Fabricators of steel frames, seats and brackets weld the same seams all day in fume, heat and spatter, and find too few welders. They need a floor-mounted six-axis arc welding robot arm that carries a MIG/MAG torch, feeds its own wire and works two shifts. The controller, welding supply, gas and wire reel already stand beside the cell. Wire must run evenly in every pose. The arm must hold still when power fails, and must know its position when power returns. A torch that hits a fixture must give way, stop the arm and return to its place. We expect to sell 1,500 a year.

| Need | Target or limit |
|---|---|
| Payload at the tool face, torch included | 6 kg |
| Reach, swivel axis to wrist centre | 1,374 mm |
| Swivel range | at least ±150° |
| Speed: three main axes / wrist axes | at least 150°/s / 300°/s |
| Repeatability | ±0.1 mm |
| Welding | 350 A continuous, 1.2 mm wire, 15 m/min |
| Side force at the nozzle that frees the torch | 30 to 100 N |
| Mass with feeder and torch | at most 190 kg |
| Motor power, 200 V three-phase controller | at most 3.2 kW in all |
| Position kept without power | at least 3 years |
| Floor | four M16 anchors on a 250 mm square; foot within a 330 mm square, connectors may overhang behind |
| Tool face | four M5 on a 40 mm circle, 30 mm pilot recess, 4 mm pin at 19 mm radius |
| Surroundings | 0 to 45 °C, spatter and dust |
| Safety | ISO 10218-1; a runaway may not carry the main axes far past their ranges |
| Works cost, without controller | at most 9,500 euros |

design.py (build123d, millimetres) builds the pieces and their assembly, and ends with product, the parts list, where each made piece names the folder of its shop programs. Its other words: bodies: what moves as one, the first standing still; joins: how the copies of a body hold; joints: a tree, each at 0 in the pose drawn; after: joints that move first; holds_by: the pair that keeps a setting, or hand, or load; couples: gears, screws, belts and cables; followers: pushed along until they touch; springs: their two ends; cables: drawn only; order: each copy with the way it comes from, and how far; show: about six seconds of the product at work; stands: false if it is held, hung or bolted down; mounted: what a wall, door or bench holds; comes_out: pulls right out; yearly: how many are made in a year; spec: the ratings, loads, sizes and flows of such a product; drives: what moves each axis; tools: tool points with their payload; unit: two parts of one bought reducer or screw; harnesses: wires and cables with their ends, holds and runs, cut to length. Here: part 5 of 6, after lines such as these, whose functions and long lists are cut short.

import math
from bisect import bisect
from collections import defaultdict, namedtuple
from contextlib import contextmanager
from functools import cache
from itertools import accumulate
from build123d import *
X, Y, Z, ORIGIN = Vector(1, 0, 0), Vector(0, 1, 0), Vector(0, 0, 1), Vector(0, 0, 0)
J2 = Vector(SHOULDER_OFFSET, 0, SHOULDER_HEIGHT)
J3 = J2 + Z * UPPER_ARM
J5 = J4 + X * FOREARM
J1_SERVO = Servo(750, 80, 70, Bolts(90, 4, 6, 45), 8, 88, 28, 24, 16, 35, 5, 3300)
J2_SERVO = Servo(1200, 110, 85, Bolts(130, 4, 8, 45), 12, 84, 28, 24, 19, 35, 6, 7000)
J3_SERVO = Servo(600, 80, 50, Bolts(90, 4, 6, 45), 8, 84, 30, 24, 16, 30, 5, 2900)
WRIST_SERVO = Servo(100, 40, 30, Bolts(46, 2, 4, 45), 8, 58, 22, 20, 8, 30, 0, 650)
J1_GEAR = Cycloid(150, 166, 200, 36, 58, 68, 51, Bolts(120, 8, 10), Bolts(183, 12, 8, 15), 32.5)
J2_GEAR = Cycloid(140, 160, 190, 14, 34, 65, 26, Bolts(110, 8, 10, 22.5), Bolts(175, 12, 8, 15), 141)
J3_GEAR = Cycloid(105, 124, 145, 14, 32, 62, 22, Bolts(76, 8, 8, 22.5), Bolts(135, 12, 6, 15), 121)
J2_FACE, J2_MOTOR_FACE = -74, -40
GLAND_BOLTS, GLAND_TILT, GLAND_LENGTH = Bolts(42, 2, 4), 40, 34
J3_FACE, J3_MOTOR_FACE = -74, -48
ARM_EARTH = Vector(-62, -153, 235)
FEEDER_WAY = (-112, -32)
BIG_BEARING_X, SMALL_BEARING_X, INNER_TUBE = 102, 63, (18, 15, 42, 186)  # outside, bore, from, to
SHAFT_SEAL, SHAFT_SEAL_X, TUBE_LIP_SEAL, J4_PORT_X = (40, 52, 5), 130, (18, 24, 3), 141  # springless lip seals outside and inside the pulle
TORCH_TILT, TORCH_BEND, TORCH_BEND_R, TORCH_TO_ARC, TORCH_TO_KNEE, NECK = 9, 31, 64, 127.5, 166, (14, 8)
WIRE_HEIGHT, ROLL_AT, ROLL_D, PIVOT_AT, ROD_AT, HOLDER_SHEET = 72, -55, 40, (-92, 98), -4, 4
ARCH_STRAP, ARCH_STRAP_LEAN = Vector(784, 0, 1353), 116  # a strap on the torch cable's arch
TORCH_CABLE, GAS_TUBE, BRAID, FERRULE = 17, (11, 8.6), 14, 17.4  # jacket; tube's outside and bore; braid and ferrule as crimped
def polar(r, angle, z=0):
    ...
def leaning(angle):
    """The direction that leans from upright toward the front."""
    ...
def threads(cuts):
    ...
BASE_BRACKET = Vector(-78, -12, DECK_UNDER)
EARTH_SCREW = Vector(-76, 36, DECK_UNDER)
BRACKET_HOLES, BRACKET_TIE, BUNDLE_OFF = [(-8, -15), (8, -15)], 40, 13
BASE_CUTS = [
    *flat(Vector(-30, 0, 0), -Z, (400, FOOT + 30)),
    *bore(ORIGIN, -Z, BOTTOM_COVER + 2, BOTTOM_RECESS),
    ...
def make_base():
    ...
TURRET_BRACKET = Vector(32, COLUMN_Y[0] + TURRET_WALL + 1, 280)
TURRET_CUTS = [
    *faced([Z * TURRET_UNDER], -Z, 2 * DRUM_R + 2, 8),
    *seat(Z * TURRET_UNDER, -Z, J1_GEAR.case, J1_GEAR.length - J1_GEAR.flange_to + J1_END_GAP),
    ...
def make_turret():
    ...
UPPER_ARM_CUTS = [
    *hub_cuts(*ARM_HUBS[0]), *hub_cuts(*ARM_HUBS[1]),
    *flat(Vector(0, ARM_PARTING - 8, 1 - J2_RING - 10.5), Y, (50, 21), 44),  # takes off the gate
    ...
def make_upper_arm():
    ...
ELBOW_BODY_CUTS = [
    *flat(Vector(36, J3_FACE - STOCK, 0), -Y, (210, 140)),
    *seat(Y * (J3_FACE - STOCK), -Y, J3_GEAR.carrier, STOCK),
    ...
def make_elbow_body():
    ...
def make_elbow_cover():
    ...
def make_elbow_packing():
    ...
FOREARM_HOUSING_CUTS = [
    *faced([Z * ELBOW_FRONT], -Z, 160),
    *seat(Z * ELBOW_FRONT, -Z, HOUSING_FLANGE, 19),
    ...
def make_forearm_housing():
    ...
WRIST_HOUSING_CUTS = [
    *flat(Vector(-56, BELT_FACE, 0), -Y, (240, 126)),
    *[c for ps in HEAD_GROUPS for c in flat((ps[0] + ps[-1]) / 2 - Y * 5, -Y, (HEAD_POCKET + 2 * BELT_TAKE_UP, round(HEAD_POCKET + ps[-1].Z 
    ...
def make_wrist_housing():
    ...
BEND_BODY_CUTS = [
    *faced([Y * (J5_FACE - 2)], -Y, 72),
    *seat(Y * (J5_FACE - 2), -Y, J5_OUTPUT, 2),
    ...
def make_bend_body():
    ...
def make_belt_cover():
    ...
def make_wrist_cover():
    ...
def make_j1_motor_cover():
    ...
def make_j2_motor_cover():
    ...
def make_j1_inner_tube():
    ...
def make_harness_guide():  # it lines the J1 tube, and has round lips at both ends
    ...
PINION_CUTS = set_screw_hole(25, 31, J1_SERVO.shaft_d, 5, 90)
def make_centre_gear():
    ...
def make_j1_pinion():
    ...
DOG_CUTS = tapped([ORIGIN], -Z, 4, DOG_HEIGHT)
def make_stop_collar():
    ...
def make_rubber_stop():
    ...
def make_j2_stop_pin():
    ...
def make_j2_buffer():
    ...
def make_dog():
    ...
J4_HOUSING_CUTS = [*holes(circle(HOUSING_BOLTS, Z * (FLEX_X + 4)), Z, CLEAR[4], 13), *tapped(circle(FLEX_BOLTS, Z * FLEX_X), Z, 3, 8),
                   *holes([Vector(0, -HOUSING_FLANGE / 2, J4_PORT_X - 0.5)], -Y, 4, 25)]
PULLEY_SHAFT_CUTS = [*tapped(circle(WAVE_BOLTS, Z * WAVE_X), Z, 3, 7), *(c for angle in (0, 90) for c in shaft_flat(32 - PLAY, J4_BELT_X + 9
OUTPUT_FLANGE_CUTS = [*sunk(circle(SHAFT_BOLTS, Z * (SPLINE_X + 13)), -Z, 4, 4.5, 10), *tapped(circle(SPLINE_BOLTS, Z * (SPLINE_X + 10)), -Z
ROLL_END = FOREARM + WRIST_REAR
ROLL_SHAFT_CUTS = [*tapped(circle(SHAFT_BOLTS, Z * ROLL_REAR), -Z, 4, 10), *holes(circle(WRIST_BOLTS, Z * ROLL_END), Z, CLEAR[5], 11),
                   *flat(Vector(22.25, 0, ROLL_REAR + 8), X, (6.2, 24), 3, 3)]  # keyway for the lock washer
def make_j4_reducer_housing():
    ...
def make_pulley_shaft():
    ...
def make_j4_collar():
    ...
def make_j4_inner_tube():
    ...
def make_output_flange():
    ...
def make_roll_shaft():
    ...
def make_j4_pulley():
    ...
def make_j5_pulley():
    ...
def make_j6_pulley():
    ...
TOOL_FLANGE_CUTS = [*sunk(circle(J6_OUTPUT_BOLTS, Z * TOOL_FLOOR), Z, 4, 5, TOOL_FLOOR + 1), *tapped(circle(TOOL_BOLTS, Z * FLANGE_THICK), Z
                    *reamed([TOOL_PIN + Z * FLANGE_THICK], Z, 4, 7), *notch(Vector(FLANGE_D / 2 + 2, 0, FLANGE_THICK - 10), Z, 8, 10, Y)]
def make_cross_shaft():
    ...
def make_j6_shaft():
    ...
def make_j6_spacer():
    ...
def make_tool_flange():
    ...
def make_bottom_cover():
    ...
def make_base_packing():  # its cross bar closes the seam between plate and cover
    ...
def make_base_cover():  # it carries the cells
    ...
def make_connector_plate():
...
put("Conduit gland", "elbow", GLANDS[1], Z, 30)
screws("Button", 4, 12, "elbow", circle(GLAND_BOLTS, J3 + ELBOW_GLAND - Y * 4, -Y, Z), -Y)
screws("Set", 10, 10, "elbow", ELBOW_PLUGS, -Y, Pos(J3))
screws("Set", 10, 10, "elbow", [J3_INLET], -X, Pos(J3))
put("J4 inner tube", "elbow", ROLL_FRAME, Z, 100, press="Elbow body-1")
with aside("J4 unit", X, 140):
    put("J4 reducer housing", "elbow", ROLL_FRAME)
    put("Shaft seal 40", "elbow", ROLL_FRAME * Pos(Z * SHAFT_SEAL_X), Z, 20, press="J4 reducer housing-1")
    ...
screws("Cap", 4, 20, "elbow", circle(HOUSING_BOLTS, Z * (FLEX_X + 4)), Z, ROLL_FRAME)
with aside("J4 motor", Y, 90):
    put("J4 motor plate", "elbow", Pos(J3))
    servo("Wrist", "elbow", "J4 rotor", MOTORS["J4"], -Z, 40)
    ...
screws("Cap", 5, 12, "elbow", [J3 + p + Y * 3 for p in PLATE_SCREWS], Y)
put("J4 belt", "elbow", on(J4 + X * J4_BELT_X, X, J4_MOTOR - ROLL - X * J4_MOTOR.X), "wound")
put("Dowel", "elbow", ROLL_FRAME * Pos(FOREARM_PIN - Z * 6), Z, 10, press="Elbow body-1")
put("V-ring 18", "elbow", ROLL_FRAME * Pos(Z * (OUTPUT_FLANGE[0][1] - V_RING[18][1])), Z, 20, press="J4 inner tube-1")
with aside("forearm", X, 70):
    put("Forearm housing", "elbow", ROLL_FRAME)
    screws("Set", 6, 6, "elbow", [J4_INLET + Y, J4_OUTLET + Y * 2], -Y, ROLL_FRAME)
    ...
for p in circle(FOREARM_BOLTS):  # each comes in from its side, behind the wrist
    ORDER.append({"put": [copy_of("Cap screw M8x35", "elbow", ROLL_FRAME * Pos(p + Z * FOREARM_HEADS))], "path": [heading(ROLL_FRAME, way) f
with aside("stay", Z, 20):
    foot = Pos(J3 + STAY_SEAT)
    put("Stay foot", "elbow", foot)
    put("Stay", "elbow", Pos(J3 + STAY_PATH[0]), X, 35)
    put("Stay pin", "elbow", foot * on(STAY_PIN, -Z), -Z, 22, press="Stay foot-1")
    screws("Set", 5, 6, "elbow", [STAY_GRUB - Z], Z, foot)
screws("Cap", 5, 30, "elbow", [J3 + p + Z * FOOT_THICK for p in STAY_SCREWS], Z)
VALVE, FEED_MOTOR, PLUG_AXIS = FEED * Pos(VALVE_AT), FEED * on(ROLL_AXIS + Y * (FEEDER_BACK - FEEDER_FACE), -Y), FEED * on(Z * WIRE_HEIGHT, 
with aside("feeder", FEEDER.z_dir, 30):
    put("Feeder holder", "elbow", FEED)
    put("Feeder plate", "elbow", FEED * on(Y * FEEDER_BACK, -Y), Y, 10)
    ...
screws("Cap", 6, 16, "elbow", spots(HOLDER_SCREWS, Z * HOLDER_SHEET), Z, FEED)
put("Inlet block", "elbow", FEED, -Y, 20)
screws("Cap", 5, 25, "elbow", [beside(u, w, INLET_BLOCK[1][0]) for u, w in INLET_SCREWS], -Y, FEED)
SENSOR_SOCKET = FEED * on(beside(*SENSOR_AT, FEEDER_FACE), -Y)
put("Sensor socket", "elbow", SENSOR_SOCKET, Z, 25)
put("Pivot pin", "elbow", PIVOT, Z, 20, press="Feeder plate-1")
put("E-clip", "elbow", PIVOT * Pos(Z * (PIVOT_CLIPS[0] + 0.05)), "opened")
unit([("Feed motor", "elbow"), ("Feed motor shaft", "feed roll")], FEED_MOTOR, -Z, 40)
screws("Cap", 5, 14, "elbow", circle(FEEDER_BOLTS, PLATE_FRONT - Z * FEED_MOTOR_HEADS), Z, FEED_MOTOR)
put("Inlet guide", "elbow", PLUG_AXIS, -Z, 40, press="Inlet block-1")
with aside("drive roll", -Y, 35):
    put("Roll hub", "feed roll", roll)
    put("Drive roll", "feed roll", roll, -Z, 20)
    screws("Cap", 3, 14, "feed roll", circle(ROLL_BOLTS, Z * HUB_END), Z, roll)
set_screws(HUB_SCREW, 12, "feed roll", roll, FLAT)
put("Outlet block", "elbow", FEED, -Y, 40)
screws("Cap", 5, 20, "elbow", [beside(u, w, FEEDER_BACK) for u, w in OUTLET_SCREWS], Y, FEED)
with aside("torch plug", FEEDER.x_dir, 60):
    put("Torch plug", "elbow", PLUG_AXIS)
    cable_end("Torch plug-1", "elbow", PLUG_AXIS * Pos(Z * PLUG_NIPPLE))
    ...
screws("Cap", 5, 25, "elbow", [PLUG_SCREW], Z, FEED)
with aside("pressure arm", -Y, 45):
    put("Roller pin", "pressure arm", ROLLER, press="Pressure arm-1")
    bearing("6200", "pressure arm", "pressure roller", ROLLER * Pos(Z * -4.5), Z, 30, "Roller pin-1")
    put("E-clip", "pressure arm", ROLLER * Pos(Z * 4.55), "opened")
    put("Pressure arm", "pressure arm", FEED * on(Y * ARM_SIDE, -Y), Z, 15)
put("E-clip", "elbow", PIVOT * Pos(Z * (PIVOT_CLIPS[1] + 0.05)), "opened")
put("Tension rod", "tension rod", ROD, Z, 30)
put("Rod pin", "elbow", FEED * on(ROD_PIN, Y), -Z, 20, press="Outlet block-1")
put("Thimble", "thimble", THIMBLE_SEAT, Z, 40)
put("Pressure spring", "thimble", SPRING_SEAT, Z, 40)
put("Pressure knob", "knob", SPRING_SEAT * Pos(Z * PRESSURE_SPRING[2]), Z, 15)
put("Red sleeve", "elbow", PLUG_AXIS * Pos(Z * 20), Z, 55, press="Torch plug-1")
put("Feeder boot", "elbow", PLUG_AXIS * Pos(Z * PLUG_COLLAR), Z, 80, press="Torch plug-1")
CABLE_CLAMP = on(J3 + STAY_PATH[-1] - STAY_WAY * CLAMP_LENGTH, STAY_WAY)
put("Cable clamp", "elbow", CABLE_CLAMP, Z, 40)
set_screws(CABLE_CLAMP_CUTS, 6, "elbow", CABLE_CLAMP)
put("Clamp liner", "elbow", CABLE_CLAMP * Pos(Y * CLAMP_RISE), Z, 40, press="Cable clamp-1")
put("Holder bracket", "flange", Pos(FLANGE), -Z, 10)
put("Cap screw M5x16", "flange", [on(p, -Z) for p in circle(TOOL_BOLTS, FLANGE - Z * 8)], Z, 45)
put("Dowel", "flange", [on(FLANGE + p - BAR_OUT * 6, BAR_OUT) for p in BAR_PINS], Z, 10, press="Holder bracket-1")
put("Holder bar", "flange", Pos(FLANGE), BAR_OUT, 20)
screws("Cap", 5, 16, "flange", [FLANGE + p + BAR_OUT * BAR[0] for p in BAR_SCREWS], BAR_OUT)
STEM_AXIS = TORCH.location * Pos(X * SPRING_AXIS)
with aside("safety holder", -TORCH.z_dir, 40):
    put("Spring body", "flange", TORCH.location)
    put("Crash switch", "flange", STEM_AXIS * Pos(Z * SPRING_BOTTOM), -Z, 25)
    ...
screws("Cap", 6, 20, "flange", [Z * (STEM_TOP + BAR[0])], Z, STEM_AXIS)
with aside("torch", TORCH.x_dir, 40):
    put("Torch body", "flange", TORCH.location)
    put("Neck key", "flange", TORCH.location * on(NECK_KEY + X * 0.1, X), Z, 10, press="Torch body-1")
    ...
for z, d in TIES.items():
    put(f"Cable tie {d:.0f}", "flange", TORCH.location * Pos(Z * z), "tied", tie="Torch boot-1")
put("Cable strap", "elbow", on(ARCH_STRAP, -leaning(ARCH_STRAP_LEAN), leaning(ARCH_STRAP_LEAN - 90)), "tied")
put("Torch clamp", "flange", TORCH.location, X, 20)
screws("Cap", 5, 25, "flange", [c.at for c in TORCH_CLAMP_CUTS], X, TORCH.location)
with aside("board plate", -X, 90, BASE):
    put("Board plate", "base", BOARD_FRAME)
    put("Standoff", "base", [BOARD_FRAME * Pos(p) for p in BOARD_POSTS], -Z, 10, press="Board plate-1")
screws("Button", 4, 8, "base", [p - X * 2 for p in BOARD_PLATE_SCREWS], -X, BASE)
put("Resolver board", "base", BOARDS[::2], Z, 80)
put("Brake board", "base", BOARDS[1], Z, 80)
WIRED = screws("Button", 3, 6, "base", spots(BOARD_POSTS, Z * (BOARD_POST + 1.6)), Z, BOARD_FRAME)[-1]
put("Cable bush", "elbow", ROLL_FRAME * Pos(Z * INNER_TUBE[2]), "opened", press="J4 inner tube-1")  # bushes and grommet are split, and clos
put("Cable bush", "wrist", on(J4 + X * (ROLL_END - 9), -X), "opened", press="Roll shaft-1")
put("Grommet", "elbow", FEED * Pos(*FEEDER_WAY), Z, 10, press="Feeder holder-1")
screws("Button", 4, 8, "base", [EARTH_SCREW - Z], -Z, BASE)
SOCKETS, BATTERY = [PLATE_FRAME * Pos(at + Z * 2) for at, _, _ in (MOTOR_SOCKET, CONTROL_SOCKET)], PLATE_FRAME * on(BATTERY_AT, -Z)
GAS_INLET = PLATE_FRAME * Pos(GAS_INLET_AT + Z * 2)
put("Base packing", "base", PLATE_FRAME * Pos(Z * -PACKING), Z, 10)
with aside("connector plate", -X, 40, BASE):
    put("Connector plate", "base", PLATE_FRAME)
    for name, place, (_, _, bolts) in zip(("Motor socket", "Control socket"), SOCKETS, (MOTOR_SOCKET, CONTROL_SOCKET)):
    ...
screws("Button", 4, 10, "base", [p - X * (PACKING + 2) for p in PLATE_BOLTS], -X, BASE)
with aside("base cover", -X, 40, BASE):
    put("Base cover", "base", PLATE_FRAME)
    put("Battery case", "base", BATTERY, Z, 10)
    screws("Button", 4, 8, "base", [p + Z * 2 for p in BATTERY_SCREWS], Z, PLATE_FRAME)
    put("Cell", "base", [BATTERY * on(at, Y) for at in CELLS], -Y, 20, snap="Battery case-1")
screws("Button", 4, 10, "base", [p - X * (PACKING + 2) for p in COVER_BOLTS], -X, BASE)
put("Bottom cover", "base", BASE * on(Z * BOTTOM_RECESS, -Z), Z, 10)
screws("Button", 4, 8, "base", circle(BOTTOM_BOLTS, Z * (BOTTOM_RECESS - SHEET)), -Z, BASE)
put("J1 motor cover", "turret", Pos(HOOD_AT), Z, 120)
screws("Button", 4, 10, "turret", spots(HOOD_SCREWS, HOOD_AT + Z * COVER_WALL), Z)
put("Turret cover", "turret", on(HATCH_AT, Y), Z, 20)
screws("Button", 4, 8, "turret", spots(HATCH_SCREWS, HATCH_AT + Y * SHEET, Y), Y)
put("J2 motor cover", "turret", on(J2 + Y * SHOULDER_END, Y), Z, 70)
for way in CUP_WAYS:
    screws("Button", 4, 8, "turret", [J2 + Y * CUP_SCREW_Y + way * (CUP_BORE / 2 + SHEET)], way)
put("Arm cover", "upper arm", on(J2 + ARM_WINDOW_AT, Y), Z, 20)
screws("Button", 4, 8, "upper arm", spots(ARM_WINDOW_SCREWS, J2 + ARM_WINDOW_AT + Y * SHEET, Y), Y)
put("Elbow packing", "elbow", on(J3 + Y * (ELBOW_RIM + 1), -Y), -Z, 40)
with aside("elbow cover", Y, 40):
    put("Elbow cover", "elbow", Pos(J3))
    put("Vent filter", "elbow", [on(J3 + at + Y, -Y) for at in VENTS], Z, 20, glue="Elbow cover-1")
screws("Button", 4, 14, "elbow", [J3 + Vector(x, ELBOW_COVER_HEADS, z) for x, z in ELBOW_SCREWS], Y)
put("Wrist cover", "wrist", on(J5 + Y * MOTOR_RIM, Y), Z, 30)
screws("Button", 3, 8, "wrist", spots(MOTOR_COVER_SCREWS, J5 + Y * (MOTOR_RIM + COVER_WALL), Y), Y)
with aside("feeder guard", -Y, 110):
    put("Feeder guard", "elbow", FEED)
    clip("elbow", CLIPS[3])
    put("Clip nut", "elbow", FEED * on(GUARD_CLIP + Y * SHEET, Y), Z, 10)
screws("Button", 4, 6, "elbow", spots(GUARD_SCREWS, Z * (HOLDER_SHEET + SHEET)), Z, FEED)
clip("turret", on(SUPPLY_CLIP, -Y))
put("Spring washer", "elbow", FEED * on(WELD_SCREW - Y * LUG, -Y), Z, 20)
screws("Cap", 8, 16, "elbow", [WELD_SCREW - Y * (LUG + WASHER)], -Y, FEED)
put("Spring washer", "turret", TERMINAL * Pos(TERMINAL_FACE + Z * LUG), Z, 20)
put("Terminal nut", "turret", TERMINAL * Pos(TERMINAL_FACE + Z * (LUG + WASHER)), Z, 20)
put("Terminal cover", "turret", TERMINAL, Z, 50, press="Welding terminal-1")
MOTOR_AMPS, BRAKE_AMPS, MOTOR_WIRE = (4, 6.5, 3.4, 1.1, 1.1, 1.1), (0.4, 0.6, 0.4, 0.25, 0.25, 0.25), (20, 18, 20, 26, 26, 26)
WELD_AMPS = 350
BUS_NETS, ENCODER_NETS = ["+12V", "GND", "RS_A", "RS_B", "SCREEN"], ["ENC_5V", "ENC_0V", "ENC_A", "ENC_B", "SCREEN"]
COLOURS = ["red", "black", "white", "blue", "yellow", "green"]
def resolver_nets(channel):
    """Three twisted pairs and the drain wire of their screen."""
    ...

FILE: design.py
def wire_end(copy, place, kind, at, out, row=None, **more):
    return {"on": copy, "by": kind, "at": point(place, at), "out": heading(place, out), **({"row": heading(place, row)} if row else {}), **more}


def contacts(copy, place, pins, pitch):
    """Some solder cups at the back of a round socket; the contacts are numbered from the middle outward."""
    grid = [Vector(0, 0, -14), *(polar(row * pitch, 60 * k / row, -14) for row in (1, 2, 3) for k in range(6 * row))]
    return wire_end(copy, place, "solder", grid[0], -Z, pins={str(n): point(place, grid[n - 1]) for n in pins})


def hold(kind, copy, place, at, along):
    return {**({kind: copy} if kind else {}), "at": point(place, at), "along": heading(place, along)}


def breakout(place, at, along):
    return hold(None, None, place, at, along)


def led(place, *points):
    return [point(place, Vector(p)) for p in points]


def covered(cover, *via):
    return {"via": list(via), "cover": cover}


def cores(nets, first, second):
    return [[net, str(first + k), str(second + k), "clear" if net == "SCREEN" else COLOURS[k], 0.05] for k, net in enumerate(nets)]


def inline(kind, y, out, mate):
    """One half of a plug pair between main and wrist harness."""
    return {"by": kind, "body": "elbow", "at": point(AT_J3, INLINE_AT + Y * y), "out": heading(HERE, out), "row": heading(HERE, Z), "mates": mate, "keyed": "by its coding rib"}


def motor_ends(axes):
    return {f"{name}{n}": {**wire_end(RESOLVERS[n - 1][0], MOTORS[f"J{n}"], *socket_of), "fitted_in_place": n > 2, "keyed": "by the length of its branch"}
            for n in axes for name, socket_of in zip("mr", servo_sockets(RESOLVERS[n - 1][1]))}


def motor_wires(n, phases, brake):
    """The phases, earth and brake of one motor; each starts at an end and its first pin there."""
    amps, size = MOTOR_AMPS[n - 1], MOTOR_WIRE[n - 1]
    wires = [(f"U{n}", size, "red", amps), (f"V{n}", size, "white", amps), (f"W{n}", size, "black", amps), ("PE", size, "green-yellow", 0),
             (f"BK{n}", 26, "yellow", BRAKE_AMPS[n - 1]), ("GND", 26, "blue", BRAKE_AMPS[n - 1])]
    starts = [f"{end}.{first + k}" for (end, first), count in ((phases, 4), (brake, 2)) for k in range(count)]
    return [[net, start, f"m{n}.{pin}", f"AWG{gauge} PTFE {colour}", load] for pin, (start, (net, gauge, colour, load)) in enumerate(zip(starts, wires), 1)]


def resolver_cable(n, start, first):
    return {"kind": "3x2x0.08 screened twisted-pair robot cable", "d": 3.5, "from": start, "to": f"r{n}", "cores": cores(resolver_nets((n - 1) % 3 + 1), first, 1)}


SLANT, AT_J2, AT_J3, AT_J5 = leaning(GLAND_TILT), Pos(J2), Pos(J3), Pos(J5)
RESOLVERS = [("J1 motor resolver-1", J1_SERVO), ("J2 motor resolver-1", J2_SERVO), ("J3 motor resolver-1", J3_SERVO),
             *((f"Wrist motor resolver-{k}", WRIST_SERVO) for k in (1, 2, 3))]
INLINE_AT, INLINES = Vector(-22, 0, 116), {"m5": ("Micro-Fit 2x3", -12), "m6": ("Micro-Fit 2x3", 26), "r5": ("DF11 2x4", 1), "r6": ("DF11 2x4", 13)}
MAIN_ENDS = {
    "power": contacts("Motor socket-1", SOCKETS[0], range(1, 38), 5.5),
    "signals": contacts("Control socket-1", SOCKETS[1], range(1, 10), 3.5),
    "gas": wire_end("Gas inlet-1", GAS_INLET, "fitting", Z * -14, -Z),
    "valve_in": wire_end("Gas valve-1", VALVE, "fitting", Vector(0, 22, 17), Y),
    "earth": wire_end("Base-1", BASE, "ring M4", EARTH_SCREW, -X, row=-Z),
    "arm_earth": wire_end("Upper arm-1", AT_J2, "ring M4", ARM_EARTH, Z - X, row=Y),
    "boardA": {"board": "Resolver board-1", "ref": "J1"},
    "boardB": {"board": "Resolver board-2", "ref": "J1"},
    "brake_in": {"board": "Brake board-1", "ref": "J1"},
    "brakes": {"board": "Brake board-1", "ref": "J2"},
    **motor_ends((1, 2, 3, 4)),
    **{end: {**inline(kind, y, -X, f"Wrist.in_{end}"), "fitted_in_place": True} for end, (kind, y) in INLINES.items()},
    "fan": wire_end("Fan-1", FAN, "lead", Vector(-20, 0, 5), -X),
    "feed": wire_end("Feed motor-1", FEED_MOTOR, *FEED_SOCKET, fitted_in_place=True),
    "valve": wire_end("Gas valve-1", VALVE, *VALVE_SOCKET, fitted_in_place=True),
    "crash": wire_end("Sensor socket-1", SENSOR_SOCKET, "solder", Z * -20, -Z, row=X, pitch=3),
}
MAIN_HOLDS = {
    "box": breakout(BASE, Vector(-160, -2, 30), X),
    "base": hold("tie", "Harness bracket-1", BASE, BASE_BRACKET + Vector(0, BUNDLE_OFF, -BRACKET_TIE), X),
    "column": hold("tie", "Harness bracket-2", HERE, TURRET_BRACKET + Vector(BUNDLE_OFF, BRACKET_TIE, 0), Z),
    "turret": hold("by", "Conduit gland-1", GLANDS[0], Z * 8, Z),
    "low": hold("by", "Conduit elbow-1", ARM_ELBOWS[0], SLANT * 24, SLANT),
    "arm": breakout(AT_J2, Vector(-66, -136, 290), Z),
    "high": hold("by", "Conduit elbow-2", ARM_ELBOWS[1], SLANT * 24, SLANT),
    "elbow": hold("by", "Conduit gland-2", GLANDS[1], Z * 8, Z),
    "inside": breakout(AT_J3, Vector(8, -28, 70), -X),
    "feeder": breakout(FEED, Vector(-146, -22, 28), -X),
    **{f"y{n}": breakout(*where) for n, where in ((1, (HERE, Vector(-41, 18, 270), Z)), (2, (AT_J2, Vector(0, 40, -66), Y)),
                                                  (3, (AT_J3, Vector(56, 30, 0), Y)), (4, (AT_J3, Vector(-66, -16, 66), Y)))},
}
BRANCHES = {"m1": 65, "r1": 75, "m2": 60, "r2": 65, "m3": 60, "r3": 65, "m4": 50, "r4": 48, "m5": 70, "m6": 85, "r5": 75, "r6": 80}
MAIN_RUNS = [
    *([end, length, "box"] for end, length in (("power", 62), ("signals", 72), ("gas", 42), ("boardA", 86), ("boardB", 90), ("brakes", 55), ("brake_in", 95), ("earth", 100))),
    covered("ties", "box", 90, "base"),
    covered("braid", "base", 690, *led(HERE, (55, 5, 22), (40, -50, 20), (-25, -62, 20), (-68, -10, 20), (-50, 35, 22), (-16, 26, 28), (0, 0, 60), (0, 0, 200), (14, -6, 235)), "column"),  # a loose coil under the guide winds and unwinds with J1
    covered("braid", "column", 225, *led(HERE, (42, 2, 250), (20, 20, 226), (-8, 27, 212), (-38, 24, 214)), "y1"),
    covered("braid", "column", 185, *led(HERE, (60, 0, 325), (112, 0, 322), (150, 16, 313)), "y2"),
    covered("braid", "column", 230, *led(HERE, (45, -8, 318), (78, 4, 305), (86, 8, 255), (84, -30, 229)), "turret"),
    covered("conduit 18", "turret", 435, *led(HERE, (92, -140, 232), (132, -195, 302), (146, -205, 395), (144, -205, 462)), "low"),
    covered("braid", "low", 185, *led(AT_J2, (-84, -138, 185)), "arm"),
    covered("braid", "arm", 172, *led(AT_J2, (-50, -136, 385)), "high"),
    ["arm", 65, "arm_earth"],
    covered("conduit 18", "high", 393, *led(HERE, (160, -232, 832), (235, -235, 842), (280, -168, 909)), "elbow"),
    covered("ties", "elbow", 148, *led(AT_J3, (100, -40, 27), (66, -30, 54)), "inside"),
    covered("ties", "inside", 130, *led(AT_J3, (44, -20, 50), (56, -6, 16)), "y3"),
    ["inside", 80, "y4"],
    ["inside", 135, *led(AT_J3, (-20, 0, 96), (-16, 46, 80)), "fan"],
    covered("braid", "inside", 150, *led(AT_J3, (-22, -30, 92), (-38, -32, 125)), *led(FEED, (*FEEDER_WAY, 10)), "feeder"),
    ["feeder", 110, *led(FEED, (-156, 8, 44), (-140, 36, 52)), "feed"],
    ["feeder", 105, *led(FEED, (-150, 16, 26), (-132, 44, 28)), "crash"],
    ["feeder", 80, *led(FEED, (-180, -46, 34)), "valve"],
    ["feeder", 140, *led(FEED, (-160, 20, 26), (-184, 46, 22)), "valve_in"],
    *([f"y{min(int(end[1]), 4)}", length, end] for end, length in BRANCHES.items()),
]
MAIN_WIRES = [
    *(wire for n in range(1, 7) for wire in motor_wires(n, ("power", 4 * n - 3), ("brakes", 2 * n - 1))),
    *([net, f"power.{pin}", end, f"AWG{size} PTFE {colour}", amps] for pin, (net, end, size, colour, amps) in enumerate([
        *((f"BRAKE{n}", f"brake_in.{n}", 26, "yellow", amps) for n, amps in enumerate(BRAKE_AMPS, 1)), ("GND", "brake_in.7", 22, "blue", 2.2),
        ("FEED+", "feed.1", 20, "orange", 3.5), ("FEED-", "feed.2", 20, "grey", 3.5), ("FAN+", "fan.1", 26, "red", 0.1), ("FAN-", "fan.2", 26, "black", 0.1),
        ("PE", "earth.1", 16, "green-yellow", 0), ("PE", "arm_earth.1", 20, "green-yellow", 0)], 25)),
    *([net, f"signals.{pin}", end, f"AWG26 PTFE {colour}", amps] for pin, (net, end, colour, amps) in enumerate([
        ("CRASH1", "crash.1", "violet", 0.02), ("CRASH2", "crash.2", "violet", 0.02), ("VALVE+", "valve.1", "orange", 0.2), ("VALVE-", "valve.2", "grey", 0.2)], 6)),
]
GAS_HOSE = {"kind": "PU hose 6x4", "d": 6}
MAIN_CABLES = [
    *(resolver_cable(n, "board" + "AB"[n > 3], 8 * ((n - 1) % 3) + 1) for n in range(1, 7)),
    {"kind": "2x2x0.08 screened twisted-pair robot cable", "d": 3.2, "from": "signals", "to": "feed", "cores": cores(ENCODER_NETS, 1, 4)},
    {**GAS_HOSE, "from": "gas", "to": "valve_in"},
]
WRIST_HARNESS = {
    "name": "Wrist", "after": WIRED,
    "ends": {**{f"in_{end}": inline(kind, y, X, f"Main.{end}") for end, (kind, y) in INLINES.items()}, **motor_ends((5, 6))},
    "holds": {"rear": hold("by", "Cable bush-1", ROLL_FRAME, Z * INNER_TUBE[2], Z), "front": hold("by", "Cable bush-2", ROLL_FRAME, Z * (ROLL_END - 9), Z),
              "wrist": breakout(AT_J5, Vector(-157, 22, 0), Y)},
    "runs": [*([f"in_{end}", length, "rear"] for end, length in zip(INLINES, (65, 70, 64, 66))), ["rear", 420, "front"], ["front", 47, "wrist"],
             *(["wrist", length, end] for end, length in (("m5", 45), ("r5", 58), ("m6", 42), ("r6", 58)))],
    "wires": [wire for n in (5, 6) for wire in motor_wires(n, (f"in_m{n}", 1), (f"in_m{n}", 5))],
    "cables": [resolver_cable(n, f"in_r{n}", 1) for n in (5, 6)],
}
HARNESSES = [
    {"name": "Main", "after": WIRED, "ends": MAIN_ENDS, "holds": MAIN_HOLDS, "runs": MAIN_RUNS, "wires": MAIN_WIRES, "cables": MAIN_CABLES},
    WRIST_HARNESS,
    {"name": "Control", "after": WIRED,
     "ends": {"socket": contacts("Control socket-1", SOCKETS[1], range(10, 20), 3.5), "boardA": {"board": "Resolver board-1", "ref": "J2"}, "boardB": {"board": "Resolver board-2", "ref": "J2"}},
     "runs": [["socket", 120, "boardA"], ["socket", 150, "boardB"]],
     "cables": [{"kind": "2x2x0.14 screened twisted-pair cable", "d": 3.8, "from": "socket", "to": board, "cores": cores(BUS_NETS, first, 1)} for board, first in (("boardA", 10), ("boardB", 15))]},
    {"name": "Limit switch", "after": WIRED,
     "ends": {"socket": {**contacts("Control socket-1", SOCKETS[1], (20, 21), 3.5), "fitted_in_place": True}, "switch": wire_end("Limit switch-1", SWITCH, "lead", Vector(-8, -22, 9), -Y)},
     "holds": {"gland": hold("by", "Cable gland-1", GLAND, Z * 8, Z)},
     "runs": [["socket", 165, "gland", 83, "switch"]],
     "cables": [{"kind": "2x0.25 cable", "d": 4.2, "from": "socket", "to": "switch", "cores": cores(["LIMIT1", "LIMIT2"], 20, 1)}]},
    {"name": "Battery", "after": WIRED,
     "ends": {"cells": wire_end("Battery case-1", BATTERY, *BATTERY_SOCKET), "boardA": {"board": "Resolver board-1", "ref": "J3"}, "boardB": {"board": "Resolver board-2", "ref": "J3"}},
     "runs": [["cells", 110, "boardB"], ["boardB", 140, "boardA"]],
     "wires": [[net, f"{a}.{k}", f"{b}.{k}", f"AWG26 {colour}", 0.01] for a, b in (("cells", "boardB"), ("boardB", "boardA")) for k, net, colour in ((1, "VBAT", "red"), (2, "GND", "black"))]},
    {"name": "Welding line", "after": "@feeder guard",
     "ends": {"supply": wire_end("Welding terminal-1", TERMINAL, "ring M8", TERMINAL_FACE, TERMINAL_WAYS[0], row=Z, mm2=120),
              "block": wire_end("Outlet block-1", FEED, "ring M8", WELD_SCREW, Z - 1.5 * Y, row=-Y, mm2=120)},  # an angled lug, whose longer palm keeps its barrel off the screw's head
     "holds": {name: hold("by", f"Clip liner-{k}", place, CLIP_LOOP, X) for k, (name, place) in enumerate(zip(("skirt", "low", "high", "guard"), CLIPS), 1)},
     "runs": [["supply", 97, "skirt"], ["low", 243, *led(HERE, (4, -143, 657)), "high"],
              covered("sleeve", "skirt", 550, *led(HERE, (62, -195, 190), (125, -265, 300), (90, -220, 435)), "low"),  # the loops round J2 and J3 are sleeved against chafing
              covered("sleeve", "high", 516, *led(HERE, (66, -172, 880), (155, -208, 986), (132, -142, 1071)), "guard"),
              ["guard", 195, *led(FEED, (-102, -92, 74), (-48, -90, 90), (-18, -70, 78)), "block"]],
     "wires": [["WELD", "supply.1", "block.1", "120 mm2 silicone black", WELD_AMPS]]},
    {"name": "Gas hose", "after": "Feeder boot-1",
     "ends": {"valve": wire_end("Gas valve-1", VALVE, "fitting", Vector(0, -22, 17), -Y), "port": wire_end("Gas fitting-1", PLUG_AXIS, "fitting", GAS_PORT + X * FITTING_LENGTH, X)},
     "holds": {"boot": {"by": "tape", **hold("on", "Feeder boot-1", FEED, Vector(118, -16, WIRE_HEIGHT), Z)}},
     "runs": [["valve", 375, *led(FEED, (-182, -60, 20), (-90, -54, 20), (20, -40, 22), (92, -26, 32)), "boot", 205, *led(FEED, (100, 8, 118), (45, 66, 104)), "port"]],
     "cables": [{**GAS_HOSE, "kind": "black PU hose 6x4", "from": "valve", "to": "port"}]},
]

# The torch cable is the welding wire's liner inside a gas tube and a copper braid, crimped onto the nipples of torch plug and torch body.
ARCH = [("elbow", PLUG_AXIS, Z * PLUG_TOP, Z), ("elbow", PLUG_AXIS, Z * BOOT_END, Z), *(("elbow", CABLE_CLAMP, Vector(0, CLAMP_RISE, z), Z) for z in (0, CLAMP_LENGTH)),
        ("elbow", HERE, Vector(670, 0, 1378), X), ("elbow", HERE, ARCH_STRAP, leaning(ARCH_STRAP_LEAN)), ("elbow", HERE, Vector(864, 0, 1293), leaning(135)),
        ("flange", TORCH.location, Z * 196, -Z), ("flange", TORCH.location, Z * TORCH_TOP, -Z)]
CRASH_LEAD = [("elbow", SENSOR_SOCKET, Z * 22, Z), ("elbow", FEED, Vector(-10, -40, 36), X), ("elbow", FEED, Vector(130, -16, WIRE_HEIGHT), X),
              *((body, Pos(Y * -aside_by) * place, at, way) for (body, place, at, way), aside_by in zip(ARCH[1:], (13, 19, 19, 11, (TORCH_CABLE + SWITCH_LEAD) / 2, 11))),
              *(("flange", TORCH.location, Vector(0, -(d + SWITCH_LEAD) / 2, z), -Z) for z, d in reversed(TIES.items())),
              ("flange", TORCH.location, Vector(-14, -34, 0), -Z), ("flange", STEM_AXIS, Z * (SPRING_BOTTOM - 6), Z)]
NECK_TANGENT = TORCH_BEND_R * math.tan(math.radians(TORCH_BEND / 2))
LINER_END = [("flange", TORCH.location, Z * TORCH_TOP, -Z), ("flange", TORCH.location, Z * (NECK_TANGENT - TORCH_TO_KNEE), -Z),
             ("flange", TIP.location, Z * (NECK_TANGENT - NECK_PAST_KNEE), Z), ("flange", TIP.location, Z * 39.5, Z)]
CABLES = [{"d": d, "finish": finish, "through": [(body, point(place, at), heading(place, way)) for body, place, at, way in path]}
          for d, finish, path in ((TORCH_CABLE, "black rubber", ARCH), (SWITCH_LEAD, "black rubber", CRASH_LEAD), (LINER[0], "steel", LINER_END))]

if __name__ == "__main__":
    assembly = Compound(children=[
        *[at * make_base() for at in PLACES["Base"]],  # Base
        *[at * make_turret() for at in PLACES["Turret"]],  # Turret
        *[at * make_v_ring(45) for at in PLACES["V-ring 45"]],  # V-ring 45
        *[at * make_inner_ring("6811") for at in PLACES["Bearing 6811 inner ring"]],  # Bearing 6811 inner ring
        *[at * make_outer_ring("6811") for at in PLACES["Bearing 6811 outer ring"]],  # Bearing 6811 outer ring
        *[at * make_cycloid_case(J1_GEAR) for at in PLACES["J1 reducer case"]],  # J1 reducer case
        *[at * make_cycloid_carrier(J1_GEAR) for at in PLACES["J1 reducer carrier"]],  # J1 reducer carrier
        *[at * make_j1_reducer_input() for at in PLACES["J1 reducer input"]],  # J1 reducer input
        *[at * make_o_ring(152.07, 2.62) for at in PLACES["O-ring 152.07x2.62"]],  # O-ring 152.07x2.62
        *[at * make_o_ring(89.5, 2) for at in PLACES["O-ring 89.5x2"]],  # O-ring 89.5x2
        *[at * make_centre_gear() for at in PLACES["Centre gear"]],  # Centre gear
        *[at * make_cap_screw(5, 16) for at in PLACES["Cap screw M5x16"]],  # Cap screw M5x16
        *[at * make_cap_screw(8, 35) for at in PLACES["Cap screw M8x35"]],  # Cap screw M8x35

        *[at * make_cap_screw(10, 30) for at in PLACES["Cap screw M10x30"]],  # Cap screw M10x30
        *[at * make_j1_inner_tube() for at in PLACES["J1 inner tube"]],  # J1 inner tube
        *[at * make_harness_guide() for at in PLACES["Harness guide"]],  # Harness guide
        *[at * make_o_ring(47.5, 2) for at in PLACES["O-ring 47.5x2"]],  # O-ring 47.5x2
        *[at * make_cap_screw(5, 12) for at in PLACES["Cap screw M5x12"]],  # Cap screw M5x12
        *[at * make_harness_bracket() for at in PLACES["Harness bracket"]],  # Harness bracket
        *[at * make_button_screw(4, 8) for at in PLACES["Button screw M4x8"]],  # Button screw M4x8
        *[at * make_servo_stator(J1_SERVO) for at in PLACES["J1 motor stator"]],  # J1 motor stator
        *[at * make_servo_rotor(J1_SERVO) for at in PLACES["J1 motor rotor"]],  # J1 motor rotor
        *[at * make_servo_brake(J1_SERVO) for at in PLACES["J1 motor brake"]],  # J1 motor brake
        *[at * make_servo_resolver(J1_SERVO) for at in PLACES["J1 motor resolver"]],  # J1 motor resolver
        *[at * make_j1_pinion() for at in PLACES["J1 pinion"]],  # J1 pinion
        *[at * make_set_screw(5, 6) for at in PLACES["Set screw M5x6"]],  # Set screw M5x6
        *[at * make_cap_screw(6, 16) for at in PLACES["Cap screw M6x16"]],  # Cap screw M6x16
        *[at * make_j1_stopper() for at in PLACES["J1 stopper"]],  # J1 stopper
        *[at * make_cap_screw(8, 25) for at in PLACES["Cap screw M8x25"]],  # Cap screw M8x25
        *[at * make_dog_base() for at in PLACES["Dog base"]],  # Dog base
        *[at * make_dog() for at in PLACES["Dog"]],  # Dog
        *[at * make_button_screw(4, 10) for at in PLACES["Button screw M4x10"]],  # Button screw M4x10
        *[at * make_limit_switch() for at in PLACES["Limit switch"]],  # Limit switch
        *[at * make_cap_screw(4, 25) for at in PLACES["Cap screw M4x25"]],  # Cap screw M4x25
        *[at * make_cable_gland() for at in PLACES["Cable gland"]],  # Cable gland
        *[at * make_eyebolt() for at in PLACES["Eyebolt"]],  # Eyebolt
        *[at * make_j2_stop_pin() for at in PLACES["J2 stop pin"]],  # J2 stop pin
        *[at * make_j2_buffer() for at in PLACES["J2 buffer"]],  # J2 buffer
        *[at * make_stop_collar() for at in PLACES["Stop collar"]],  # Stop collar
        *[at * make_rubber_stop() for at in PLACES["Rubber stop"]],  # Rubber stop
        *[at * make_cap_screw(10, 40) for at in PLACES["Cap screw M10x40"]],  # Cap screw M10x40
        *[at * make_set_screw(10, 10) for at in PLACES["Set screw M10x10"]],  # Set screw M10x10
        *[at * make_conduit_gland() for at in PLACES["Conduit gland"]],  # Conduit gland
        *[at * make_button_screw(4, 12) for at in PLACES["Button screw M4x12"]],  # Button screw M4x12
        *[at * make_welding_terminal() for at in PLACES["Welding terminal"]],  # Welding terminal
        *[at * make_cap_screw(8, 16) for at in PLACES["Cap screw M8x16"]],  # Cap screw M8x16
        *[at * make_cable_clip() for at in PLACES["Cable clip"]],  # Cable clip
        *[at * make_clip_liner() for at in PLACES["Clip liner"]],  # Clip liner
        *[at * make_nut(5, 8, 4.7) for at in PLACES["Clip nut"]],  # Clip nut
        *[at * make_button_screw(5, 10) for at in PLACES["Button screw M5x10"]],  # Button screw M5x10
        *[at * make_upper_arm() for at in PLACES["Upper arm"]],  # Upper arm
        *[at * make_cycloid_case(J2_GEAR) for at in PLACES["J2 reducer case"]],  # J2 reducer case
        *[at * make_cycloid_carrier(J2_GEAR) for at in PLACES["J2 reducer carrier"]],  # J2 reducer carrier
        *[at * make_o_ring(154, 3.5) for at in PLACES["O-ring 154x3.5"]],  # O-ring 154x3.5
        *[at * make_cycloid_case(J3_GEAR) for at in PLACES["J3 reducer case"]],  # J3 reducer case
        *[at * make_cycloid_carrier(J3_GEAR) for at in PLACES["J3 reducer carrier"]],  # J3 reducer carrier
        *[at * make_o_ring(120.5, 2) for at in PLACES["O-ring 120.5x2"]],  # O-ring 120.5x2
        *[at * make_cap_screw(6, 30) for at in PLACES["Cap screw M6x30"]],  # Cap screw M6x30
        *[at * make_conduit_elbow() for at in PLACES["Conduit elbow"]],  # Conduit elbow
        *[at * make_servo_stator(J2_SERVO) for at in PLACES["J2 motor stator"]],  # J2 motor stator
        *[at * make_servo_rotor(J2_SERVO) for at in PLACES["J2 motor rotor"]],  # J2 motor rotor
        *[at * make_servo_brake(J2_SERVO) for at in PLACES["J2 motor brake"]],  # J2 motor brake
        *[at * make_servo_resolver(J2_SERVO) for at in PLACES["J2 motor resolver"]],  # J2 motor resolver
        *[at * make_input_gear(J2_GEAR, J2_SERVO, J2_MOTOR_FACE - J2_FACE) for at in PLACES["J2 input gear"]],  # J2 input gear
        *[at * make_elbow_body() for at in PLACES["Elbow body"]],  # Elbow body
        *[at * make_cap_screw(8, 30) for at in PLACES["Cap screw M8x30"]],  # Cap screw M8x30
        *[at * make_servo_stator(J3_SERVO) for at in PLACES["J3 motor stator"]],  # J3 motor stator
        *[at * make_servo_rotor(J3_SERVO) for at in PLACES["J3 motor rotor"]],  # J3 motor rotor
        *[at * make_servo_brake(J3_SERVO) for at in PLACES["J3 motor brake"]],  # J3 motor brake
        *[at * make_servo_resolver(J3_SERVO) for at in PLACES["J3 motor resolver"]],  # J3 motor resolver
        *[at * make_input_gear(J3_GEAR, J3_SERVO, J3_MOTOR_FACE - J3_FACE) for at in PLACES["J3 input gear"]],  # J3 input gear
        *[at * make_cap_screw(6, 20) for at in PLACES["Cap screw M6x20"]],  # Cap screw M6x20
        *[at * make_j4_inner_tube() for at in PLACES["J4 inner tube"]],  # J4 inner tube
        *[at * make_cable_bush() for at in PLACES["Cable bush"]],  # Cable bush
        *[at * make_j4_reducer_housing() for at in PLACES["J4 reducer housing"]],  # J4 reducer housing
        *[at * make_j4_flexspline() for at in PLACES["J4 flexspline"]],  # J4 flexspline
        *[at * make_lip_seal(*SHAFT_SEAL) for at in PLACES["Shaft seal 40"]],  # Shaft seal 40
        *[at * make_lip_seal(*TUBE_LIP_SEAL) for at in PLACES["Shaft seal 18"]],  # Shaft seal 18
        *[at * make_set_screw(6, 6) for at in PLACES["Set screw M6x6"]],  # Set screw M6x6
        *[at * make_cap_screw(3, 10) for at in PLACES["Cap screw M3x10"]],  # Cap screw M3x10
        *[at * make_pulley_shaft() for at in PLACES["Pulley shaft"]],  # Pulley shaft
        *[at * make_j4_wave_generator() for at in PLACES["J4 wave generator"]],  # J4 wave generator
        *[at * make_inner_ring("6907") for at in PLACES["Bearing 6907 inner ring"]],  # Bearing 6907 inner ring
        *[at * make_outer_ring("6907") for at in PLACES["Bearing 6907 outer ring"]],  # Bearing 6907 outer ring
        *[at * make_j4_collar() for at in PLACES["J4 collar"]],  # J4 collar
        *[at * make_j4_pulley() for at in PLACES["J4 pulley"]],  # J4 pulley
        *[at * make_set_screw(4, 5) for at in PLACES["Set screw M4x5"]],  # Set screw M4x5
        *[at * make_inner_ring("6906") for at in PLACES["Bearing 6906 inner ring"]],  # Bearing 6906 inner ring
        *[at * make_outer_ring("6906") for at in PLACES["Bearing 6906 outer ring"]],  # Bearing 6906 outer ring
        *[at * make_snap_ring(30) for at in PLACES["Snap ring 30"]],  # Snap ring 30
        *[at * make_cap_screw(4, 20) for at in PLACES["Cap screw M4x20"]],  # Cap screw M4x20
        *[at * make_j4_motor_plate() for at in PLACES["J4 motor plate"]],  # J4 motor plate
        *[at * make_servo_stator(WRIST_SERVO) for at in PLACES["Wrist motor stator"]],  # Wrist motor stator
        *[at * make_servo_rotor(WRIST_SERVO) for at in PLACES["Wrist motor rotor"]],  # Wrist motor rotor
        *[at * make_servo_brake(WRIST_SERVO) for at in PLACES["Wrist motor brake"]],  # Wrist motor brake
        *[at * make_servo_resolver(WRIST_SERVO) for at in PLACES["Wrist motor resolver"]],  # Wrist motor resolver
        *[at * make_j4_motor_pulley() for at in PLACES["J4 motor pulley"]],  # J4 motor pulley
        *[at * make_set_screw(4, 4) for at in PLACES["Set screw M4x4"]],  # Set screw M4x4
        *[at * make_fan() for at in PLACES["Fan"]],  # Fan
        *[at * make_cap_screw(3, 14) for at in PLACES["Cap screw M3x14"]],  # Cap screw M3x14
        *[at * make_belt(*BELTS["J4"]) for at in PLACES["J4 belt"]],  # J4 belt
        *[at * make_v_ring(18) for at in PLACES["V-ring 18"]],  # V-ring 18
        *[at * make_forearm_housing() for at in PLACES["Forearm housing"]],  # Forearm housing
        *[at * make_wrist_housing() for at in PLACES["Wrist housing"]],  # Wrist housing
        *[at * make_roll_shaft() for at in PLACES["Roll shaft"]],  # Roll shaft
        *[at * make_cap_screw(5, 20) for at in PLACES["Cap screw M5x20"]],  # Cap screw M5x20
        *[at * make_inner_ring("6010") for at in PLACES["Bearing 6010 inner ring"]],  # Bearing 6010 inner ring
        *[at * make_outer_ring("6010") for at in PLACES["Bearing 6010 outer ring"]],  # Bearing 6010 outer ring
        *[at * make_j5_reducer_case() for at in PLACES["J5 reducer case"]],  # J5 reducer case
        *[at * make_j5_reducer_output() for at in PLACES["J5 reducer output"]],  # J5 reducer output
        *[at * make_j5_reducer_input() for at in PLACES["J5 reducer input"]],  # J5 reducer input
        *[at * make_cap_screw(4, 16) for at in PLACES["Cap screw M4x16"]],  # Cap screw M4x16
        *[at * make_bend_body() for at in PLACES["Bend body"]],  # Bend body
        *[at * make_inner_ring("688") for at in PLACES["Bearing 688 inner ring"]],  # Bearing 688 inner ring
        *[at * make_outer_ring("688") for at in PLACES["Bearing 688 outer ring"]],  # Bearing 688 outer ring
        *[at * make_cross_shaft() for at in PLACES["Cross shaft"]],  # Cross shaft
        *[at * make_mitre_gear() for at in PLACES["Mitre gear"]],  # Mitre gear
        *[at * make_j6_shaft() for at in PLACES["J6 shaft"]],  # J6 shaft
        *[at * make_inner_ring("6000") for at in PLACES["Bearing 6000 inner ring"]],  # Bearing 6000 inner ring
        *[at * make_outer_ring("6000") for at in PLACES["Bearing 6000 outer ring"]],  # Bearing 6000 outer ring
        *[at * make_e_clip() for at in PLACES["E-clip"]],  # E-clip
        *[at * make_j6_spacer() for at in PLACES["J6 spacer"]],  # J6 spacer
        *[at * make_j6_reducer_case() for at in PLACES["J6 reducer case"]],  # J6 reducer case
        *[at * make_j6_reducer_output() for at in PLACES["J6 reducer output"]],  # J6 reducer output
        *[at * make_j6_reducer_input() for at in PLACES["J6 reducer input"]],  # J6 reducer input
        *[at * make_tool_flange() for at in PLACES["Tool flange"]],  # Tool flange
        *[at * make_dowel() for at in PLACES["Dowel"]],  # Dowel
        *[at * make_bend_cap() for at in PLACES["Bend cap"]],  # Bend cap
        *[at * make_button_screw(3, 8) for at in PLACES["Button screw M3x8"]],  # Button screw M3x8
        *[at * make_j5_pulley() for at in PLACES["J5 pulley"]],  # J5 pulley
        *[at * make_set_screw(3, 5) for at in PLACES["Set screw M3x5"]],  # Set screw M3x5
        *[at * make_wrist_motor_pulley() for at in PLACES["Wrist motor pulley"]],  # Wrist motor pulley
        *[at * make_j6_pulley() for at in PLACES["J6 pulley"]],  # J6 pulley
        *[at * make_belt(*BELTS["J5"]) for at in PLACES["J5 belt"]],  # J5 belt
        *[at * make_belt(*BELTS["J6"]) for at in PLACES["J6 belt"]],  # J6 belt
        *[at * make_belt_cover() for at in PLACES["Belt cover"]],  # Belt cover
        *[at * make_lock_washer() for at in PLACES["Lock washer"]],  # Lock washer
        *[at * make_locknut() for at in PLACES["Locknut"]],  # Locknut
        *[at * make_output_flange() for at in PLACES["Output flange"]],  # Output flange
        *[at * make_cap_screw(4, 12) for at in PLACES["Cap screw M4x12"]],  # Cap screw M4x12
        *[at * make_j4_circular_spline() for at in PLACES["J4 circular spline"]],  # J4 circular spline
        *[at * make_cap_screw(3, 16) for at in PLACES["Cap screw M3x16"]],  # Cap screw M3x16
        *[at * make_stay_foot() for at in PLACES["Stay foot"]],  # Stay foot
        *[at * make_stay() for at in PLACES["Stay"]],  # Stay
        *[at * make_dowel(FOOT_THICK) for at in PLACES["Stay pin"]],  # Stay pin
        *[at * make_cap_screw(5, 30) for at in PLACES["Cap screw M5x30"]],  # Cap screw M5x30
        *[at * make_feeder_holder() for at in PLACES["Feeder holder"]],  # Feeder holder
        *[at * make_feeder_plate() for at in PLACES["Feeder plate"]],  # Feeder plate
        *[at * make_button_screw(6, 16) for at in PLACES["Button screw M6x16"]],  # Button screw M6x16
        *[at * make_grommet() for at in PLACES["Grommet"]],  # Grommet
        *[at * make_gas_valve() for at in PLACES["Gas valve"]],  # Gas valve
        *[at * make_wire_union() for at in PLACES["Wire union"]],  # Wire union
        *[at * make_nut(12, 18, 6) for at in PLACES["Union nut"]],  # Union nut
        *[at * make_outlet_block() for at in PLACES["Outlet block"]],  # Outlet block
        *[at * make_dowel(18) for at in PLACES["Rod pin"]],  # Rod pin
        *[at * make_inlet_block() for at in PLACES["Inlet block"]],  # Inlet block
        *[at * make_sensor_socket() for at in PLACES["Sensor socket"]],  # Sensor socket
        *[at * make_inlet_guide() for at in PLACES["Inlet guide"]],  # Inlet guide
        *[at * make_pivot_pin() for at in PLACES["Pivot pin"]],  # Pivot pin
        *[at * make_feed_motor() for at in PLACES["Feed motor"]],  # Feed motor
        *[at * make_feed_motor_shaft() for at in PLACES["Feed motor shaft"]],  # Feed motor shaft
        *[at * make_cap_screw(5, 14) for at in PLACES["Cap screw M5x14"]],  # Cap screw M5x14
        *[at * make_roll_hub() for at in PLACES["Roll hub"]],  # Roll hub
        *[at * make_drive_roll() for at in PLACES["Drive roll"]],  # Drive roll
        *[at * make_set_screw(4, 12) for at in PLACES["Set screw M4x12"]],  # Set screw M4x12
        *[at * make_roller_pin() for at in PLACES["Roller pin"]],  # Roller pin
        *[at * make_inner_ring("6200") for at in PLACES["Bearing 6200 inner ring"]],  # Bearing 6200 inner ring
        *[at * make_outer_ring("6200") for at in PLACES["Bearing 6200 outer ring"]],  # Bearing 6200 outer ring
        *[at * make_pressure_arm() for at in PLACES["Pressure arm"]],  # Pressure arm
        *[at * make_tension_rod() for at in PLACES["Tension rod"]],  # Tension rod
        *[at * make_thimble() for at in PLACES["Thimble"]],  # Thimble
        *[at * make_pressure_spring() for at in PLACES["Pressure spring"]],  # Pressure spring
        *[at * make_pressure_knob() for at in PLACES["Pressure knob"]],  # Pressure knob
        *[at * make_torch_plug() for at in PLACES["Torch plug"]],  # Torch plug
        *[at * make_cable_braid() for at in PLACES["Cable braid"]],  # Cable braid
        *[at * make_cable_gas_tube() for at in PLACES["Cable gas tube"]],  # Cable gas tube
        *[at * make_ferrule() for at in PLACES["Ferrule"]],  # Ferrule
        *[at * make_wire_liner() for at in PLACES["Wire liner"]],  # Wire liner
        *[at * make_o_ring(3.5, 1.5) for at in PLACES["O-ring 3.5x1.5"]],  # O-ring 3.5x1.5
        *[at * make_gas_fitting() for at in PLACES["Gas fitting"]],  # Gas fitting
        *[at * make_red_sleeve() for at in PLACES["Red sleeve"]],  # Red sleeve
        *[at * make_feeder_boot() for at in PLACES["Feeder boot"]],  # Feeder boot
        *[at * make_cable_clamp() for at in PLACES["Cable clamp"]],  # Cable clamp
        *[at * make_clamp_liner() for at in PLACES["Clamp liner"]],  # Clamp liner
        *[at * make_holder_bracket() for at in PLACES["Holder bracket"]],  # Holder bracket
        *[at * make_holder_bar() for at in PLACES["Holder bar"]],  # Holder bar
        *[at * make_spring_body() for at in PLACES["Spring body"]],  # Spring body
        *[at * make_crash_switch() for at in PLACES["Crash switch"]],  # Crash switch
        *[at * make_holder_spring() for at in PLACES["Holder spring"]],  # Holder spring
        *[at * make_stem() for at in PLACES["Stem"]],  # Stem
        *[at * make_spring_cover() for at in PLACES["Spring cover"]],  # Spring cover
        *[at * make_ball() for at in PLACES["Ball"]],  # Ball
        *[at * make_holder_boot() for at in PLACES["Holder boot"]],  # Holder boot
        *[at * make_dowel() for at in PLACES["Ceramic pin"]],  # Ceramic pin
        *[at * make_torch_body() for at in PLACES["Torch body"]],  # Torch body
        *[at * make_dowel(6) for at in PLACES["Neck key"]],  # Neck key
        *[at * make_torch_insulator() for at in PLACES["Torch insulator"]],  # Torch insulator
        *[at * make_torch_nut() for at in PLACES["Torch nut"]],  # Torch nut
        *[at * make_neck_cover() for at in PLACES["Neck cover"]],  # Neck cover
        *[at * make_o_ring(8, 1.5) for at in PLACES["O-ring 8x1.5"]],  # O-ring 8x1.5
        *[at * make_torch_neck() for at in PLACES["Torch neck"]],  # Torch neck
        *[at * make_neck_sleeve() for at in PLACES["Neck sleeve"]],  # Neck sleeve
        *[at * make_tip_body() for at in PLACES["Tip body"]],  # Tip body
        *[at * make_nozzle_bush() for at in PLACES["Nozzle bush"]],  # Nozzle bush
        *[at * make_gas_orifice() for at in PLACES["Gas orifice"]],  # Gas orifice
        *[at * make_contact_tip() for at in PLACES["Contact tip"]],  # Contact tip
        *[at * make_nozzle() for at in PLACES["Nozzle"]],  # Nozzle
        *[at * make_torch_boot() for at in PLACES["Torch boot"]],  # Torch boot
        *[at * make_cable_tie(TIES[70]) for at in PLACES["Cable tie 29"]],  # Cable tie 29
        *[at * make_cable_tie(TIES[170]) for at in PLACES["Cable tie 23"]],  # Cable tie 23
        *[at * make_cable_tie(TIES[192]) for at in PLACES["Cable tie 20"]],  # Cable tie 20
        *[at * make_cable_strap() for at in PLACES["Cable strap"]],  # Cable strap
        *[at * make_torch_clamp() for at in PLACES["Torch clamp"]],  # Torch clamp
        *[at * make_cap_screw(5, 25) for at in PLACES["Cap screw M5x25"]],  # Cap screw M5x25
        *[at * make_board_plate() for at in PLACES["Board plate"]],  # Board plate
        *[at * make_standoff() for at in PLACES["Standoff"]],  # Standoff
        *[at * make_resolver_board() for at in PLACES["Resolver board"]],  # Resolver board
        *[at * make_brake_board() for at in PLACES["Brake board"]],  # Brake board
        *[at * make_button_screw(3, 6) for at in PLACES["Button screw M3x6"]],  # Button screw M3x6
        *[at * make_base_packing() for at in PLACES["Base packing"]],  # Base packing
        *[at * make_connector_plate() for at in PLACES["Connector plate"]],  # Connector plate
        *[at * make_motor_socket() for at in PLACES["Motor socket"]],  # Motor socket
        *[at * make_button_screw(4, 6) for at in PLACES["Button screw M4x6"]],  # Button screw M4x6
        *[at * make_control_socket() for at in PLACES["Control socket"]],  # Control socket
        *[at * make_gas_inlet() for at in PLACES["Gas inlet"]],  # Gas inlet
        *[at * make_base_cover() for at in PLACES["Base cover"]],  # Base cover
        *[at * make_battery_case() for at in PLACES["Battery case"]],  # Battery case
        *[at * make_cell() for at in PLACES["Cell"]],  # Cell
        *[at * make_bottom_cover() for at in PLACES["Bottom cover"]],  # Bottom cover
        *[at * make_j1_motor_cover() for at in PLACES["J1 motor cover"]],  # J1 motor cover
        *[at * make_turret_cover() for at in PLACES["Turret cover"]],  # Turret cover
        *[at * make_j2_motor_cover() for at in PLACES["J2 motor cover"]],  # J2 motor cover
        *[at * make_arm_cover() for at in PLACES["Arm cover"]],  # Arm cover
        *[at * make_elbow_packing() for at in PLACES["Elbow packing"]],  # Elbow packing
        *[at * make_elbow_cover() for at in PLACES["Elbow cover"]],  # Elbow cover

        *[at * make_vent_filter() for at in PLACES["Vent filter"]],  # Vent filter
        *[at * make_button_screw(4, 14) for at in PLACES["Button screw M4x14"]],  # Button screw M4x14
        *[at * make_wrist_cover() for at in PLACES["Wrist cover"]],  # Wrist cover
        *[at * make_feeder_guard() for at in PLACES["Feeder guard"]],  # Feeder guard
        *[at * make_spring_washer() for at in PLACES["Spring washer"]],  # Spring washer
        *[at * make_nut(8, 13, 6.8) for at in PLACES["Terminal nut"]],  # Terminal nut
        *[at * make_terminal_cover() for at in PLACES["Terminal cover"]],  # Terminal cover
    ])

DARK, WHITE, BLACK = "#3c3944 paint", "#dedde2 paint", "black paint"
ALLOY, ALUMINIUM, SHEET_STEEL, TURNING_STEEL, BRASS = "aluminium A356", "aluminium 6061-T6", "steel DC01", "free-cutting steel 11SMnPb30", "brass C360"
MADE = {  # material, finish, and the features that hold its threads
    "Base": ("cast iron", DARK, BASE_CUTS),
    "Bottom cover": (SHEET_STEEL, "zinc steel"),
    "Connector plate": (SHEET_STEEL, "zinc steel"),
    "Base cover": (SHEET_STEEL, DARK),
    "Base packing": ("rubber NBR", "black rubber"),
    "Board plate": (SHEET_STEEL, "zinc steel"),
    "Resolver board": ("FR4", "green plastic"),
    "Brake board": ("FR4", "green plastic"),
    "Harness bracket": (SHEET_STEEL, "zinc steel"),
    "J1 inner tube": ("steel C45", "blackened steel"),
    "Harness guide": ("acetal (POM)", "white plastic"),
    "Turret": ("cast iron", DARK, TURRET_CUTS),
    "Centre gear": ("case-hardening steel 16MnCr5", "steel"),
    "J1 pinion": ("case-hardening steel 16MnCr5", "steel", PINION_CUTS),
    "J1 stopper": ("mild steel S235", DARK),
    "Dog base": (SHEET_STEEL, DARK),
    "Dog": (TURNING_STEEL, "blackened steel", DOG_CUTS),
    "J2 stop pin": ("mild steel S235", "blackened steel"),
    "J2 buffer": ("rubber NBR", "black rubber"),
    "Stop collar": ("mild steel S235", "blackened steel"),
    "Rubber stop": ("rubber NBR", "black rubber"),
    "J1 motor cover": ("PC-ABS V0", "#3c3944 plastic"),
    "J2 motor cover": ("aluminium 3003-H14", DARK),
    "Turret cover": (SHEET_STEEL, DARK),
    "Upper arm": (ALLOY, WHITE, UPPER_ARM_CUTS),
    "Arm cover": (SHEET_STEEL, WHITE),
    "Elbow body": (ALLOY, WHITE, ELBOW_BODY_CUTS),
    "Elbow cover": (ALLOY, WHITE),
    "Elbow packing": ("rubber NBR", "black rubber"),
    "J4 inner tube": (TURNING_STEEL, "steel"),
    "J4 reducer housing": (ALUMINIUM, "aluminium", J4_HOUSING_CUTS),
    "Pulley shaft": ("steel C45", "steel", PULLEY_SHAFT_CUTS),
    "J4 collar": (TURNING_STEEL, "steel"),
    "J4 motor plate": (SHEET_STEEL, "zinc steel", MOTOR_PLATE_CUTS),
    "Output flange": ("steel C45", "steel", OUTPUT_FLANGE_CUTS),
    "Roll shaft": ("aluminium 7075-T6", "aluminium", ROLL_SHAFT_CUTS),
    "Forearm housing": (ALLOY, WHITE, FOREARM_HOUSING_CUTS),
    "Wrist housing": (ALLOY, WHITE, WRIST_HOUSING_CUTS),
    "Belt cover": ("PC-ABS V0", "#dedde2 plastic"),
    "Wrist cover": ("PC-ABS V0", "#dedde2 plastic"),
    "Cross shaft": ("steel C45", "steel"),
    "J6 shaft": ("steel C45", "steel"),
    "J6 spacer": (ALUMINIUM, "aluminium"),
    "Bend body": (ALLOY, WHITE, BEND_BODY_CUTS),
    "Bend cap": (SHEET_STEEL, WHITE),
    "Tool flange": ("stainless steel 303", "stainless steel", TOOL_FLANGE_CUTS),
    "Feeder holder": (SHEET_STEEL, "#c9c8cc paint", FEEDER_HOLDER_CUTS),
    "Feeder guard": (SHEET_STEEL, "#c9c8cc paint"),
    "Feeder plate": ("phenolic laminate", "#3a3430 plastic", FEEDER_PLATE_CUTS),
    "Outlet block": (BRASS, "nickel", OUTLET_CUTS),
    "Inlet block": (ALUMINIUM, "aluminium"),
    "Inlet guide": (BRASS, "brass"),
    "Drive roll": ("tool steel O1", "steel", DRIVE_ROLL_CUTS),
    "Roll hub": ("phenolic laminate", "#3a3430 plastic", ROLL_HUB_CUTS),
    "Pressure arm": (ALUMINIUM, "aluminium"),
    "Pivot pin": (TURNING_STEEL, "steel"),
    "Roller pin": (TURNING_STEEL, "steel"),
    "Tension rod": (TURNING_STEEL, "steel", ()),
    "Thimble": (BRASS, "brass"),
    "Pressure spring": ("spring steel", "steel"),
    "Pressure knob": ("acetal (POM)", "black plastic", KNOB_CUTS),
    "Torch plug": (BRASS, "nickel", TORCH_PLUG_CUTS),
    "Red sleeve": ("silicone", "#e0304a rubber"),
    "Feeder boot": ("rubber CR", "black rubber"),
    "Stay foot": (ALUMINIUM, BLACK, STAY_FOOT_CUTS),
    "Stay": ("alloy steel 42CrMo4", BLACK),
    "Cable clamp": ("aluminium 6063-T6", BLACK, CABLE_CLAMP_CUTS),
    "Holder bracket": (ALLOY, "aluminium", HOLDER_BRACKET_CUTS),
    "Holder bar": ("mild steel S235", "zinc steel"),
    "Spring body": (ALLOY, "aluminium", SPRING_BODY_CUTS),
    "Holder spring": ("spring steel", "steel"),
    "Stem": ("tool steel O1", "blackened steel", STEM_CUTS),
    "Spring cover": (SHEET_STEEL, "zinc steel"),
    "Holder boot": ("rubber CR", "black rubber"),
    "Torch clamp": ("aluminium 6063-T6", "aluminium"),
    "Torch insulator": ("phenolic laminate", "#2a2428 plastic", ()),
    "Torch body": (BRASS, "nickel", TORCH_BODY_CUTS),
    "Torch nut": (BRASS, "nickel", TORCH_NUT_CUTS),
    "Neck cover": ("rubber CR", "black rubber"),
    "Torch boot": ("rubber CR", "black rubber"),
    "Torch neck": ("copper", "copper", NECK_CUTS),
    "Tip body": (BRASS, "brass", TIP_BODY_CUTS),
    "Nozzle": ("copper", "nickel", NOZZLE_CUTS),
}


def thread(male, d, pitch, start, end):
    return {"male": male, "d": d, "pitch": pitch, "from": Z * start, "to": Z * end}


def bought(name, grams, finish="steel", material="steel", cuts=(), male=None, female=None):
    listed = threads(cuts) + [thread(t is male, *t) for t in (male, female) if t]
    return {"bought": name, "grams": grams, "finish": finish, "material": material, **({"threads": listed} if listed else {})}
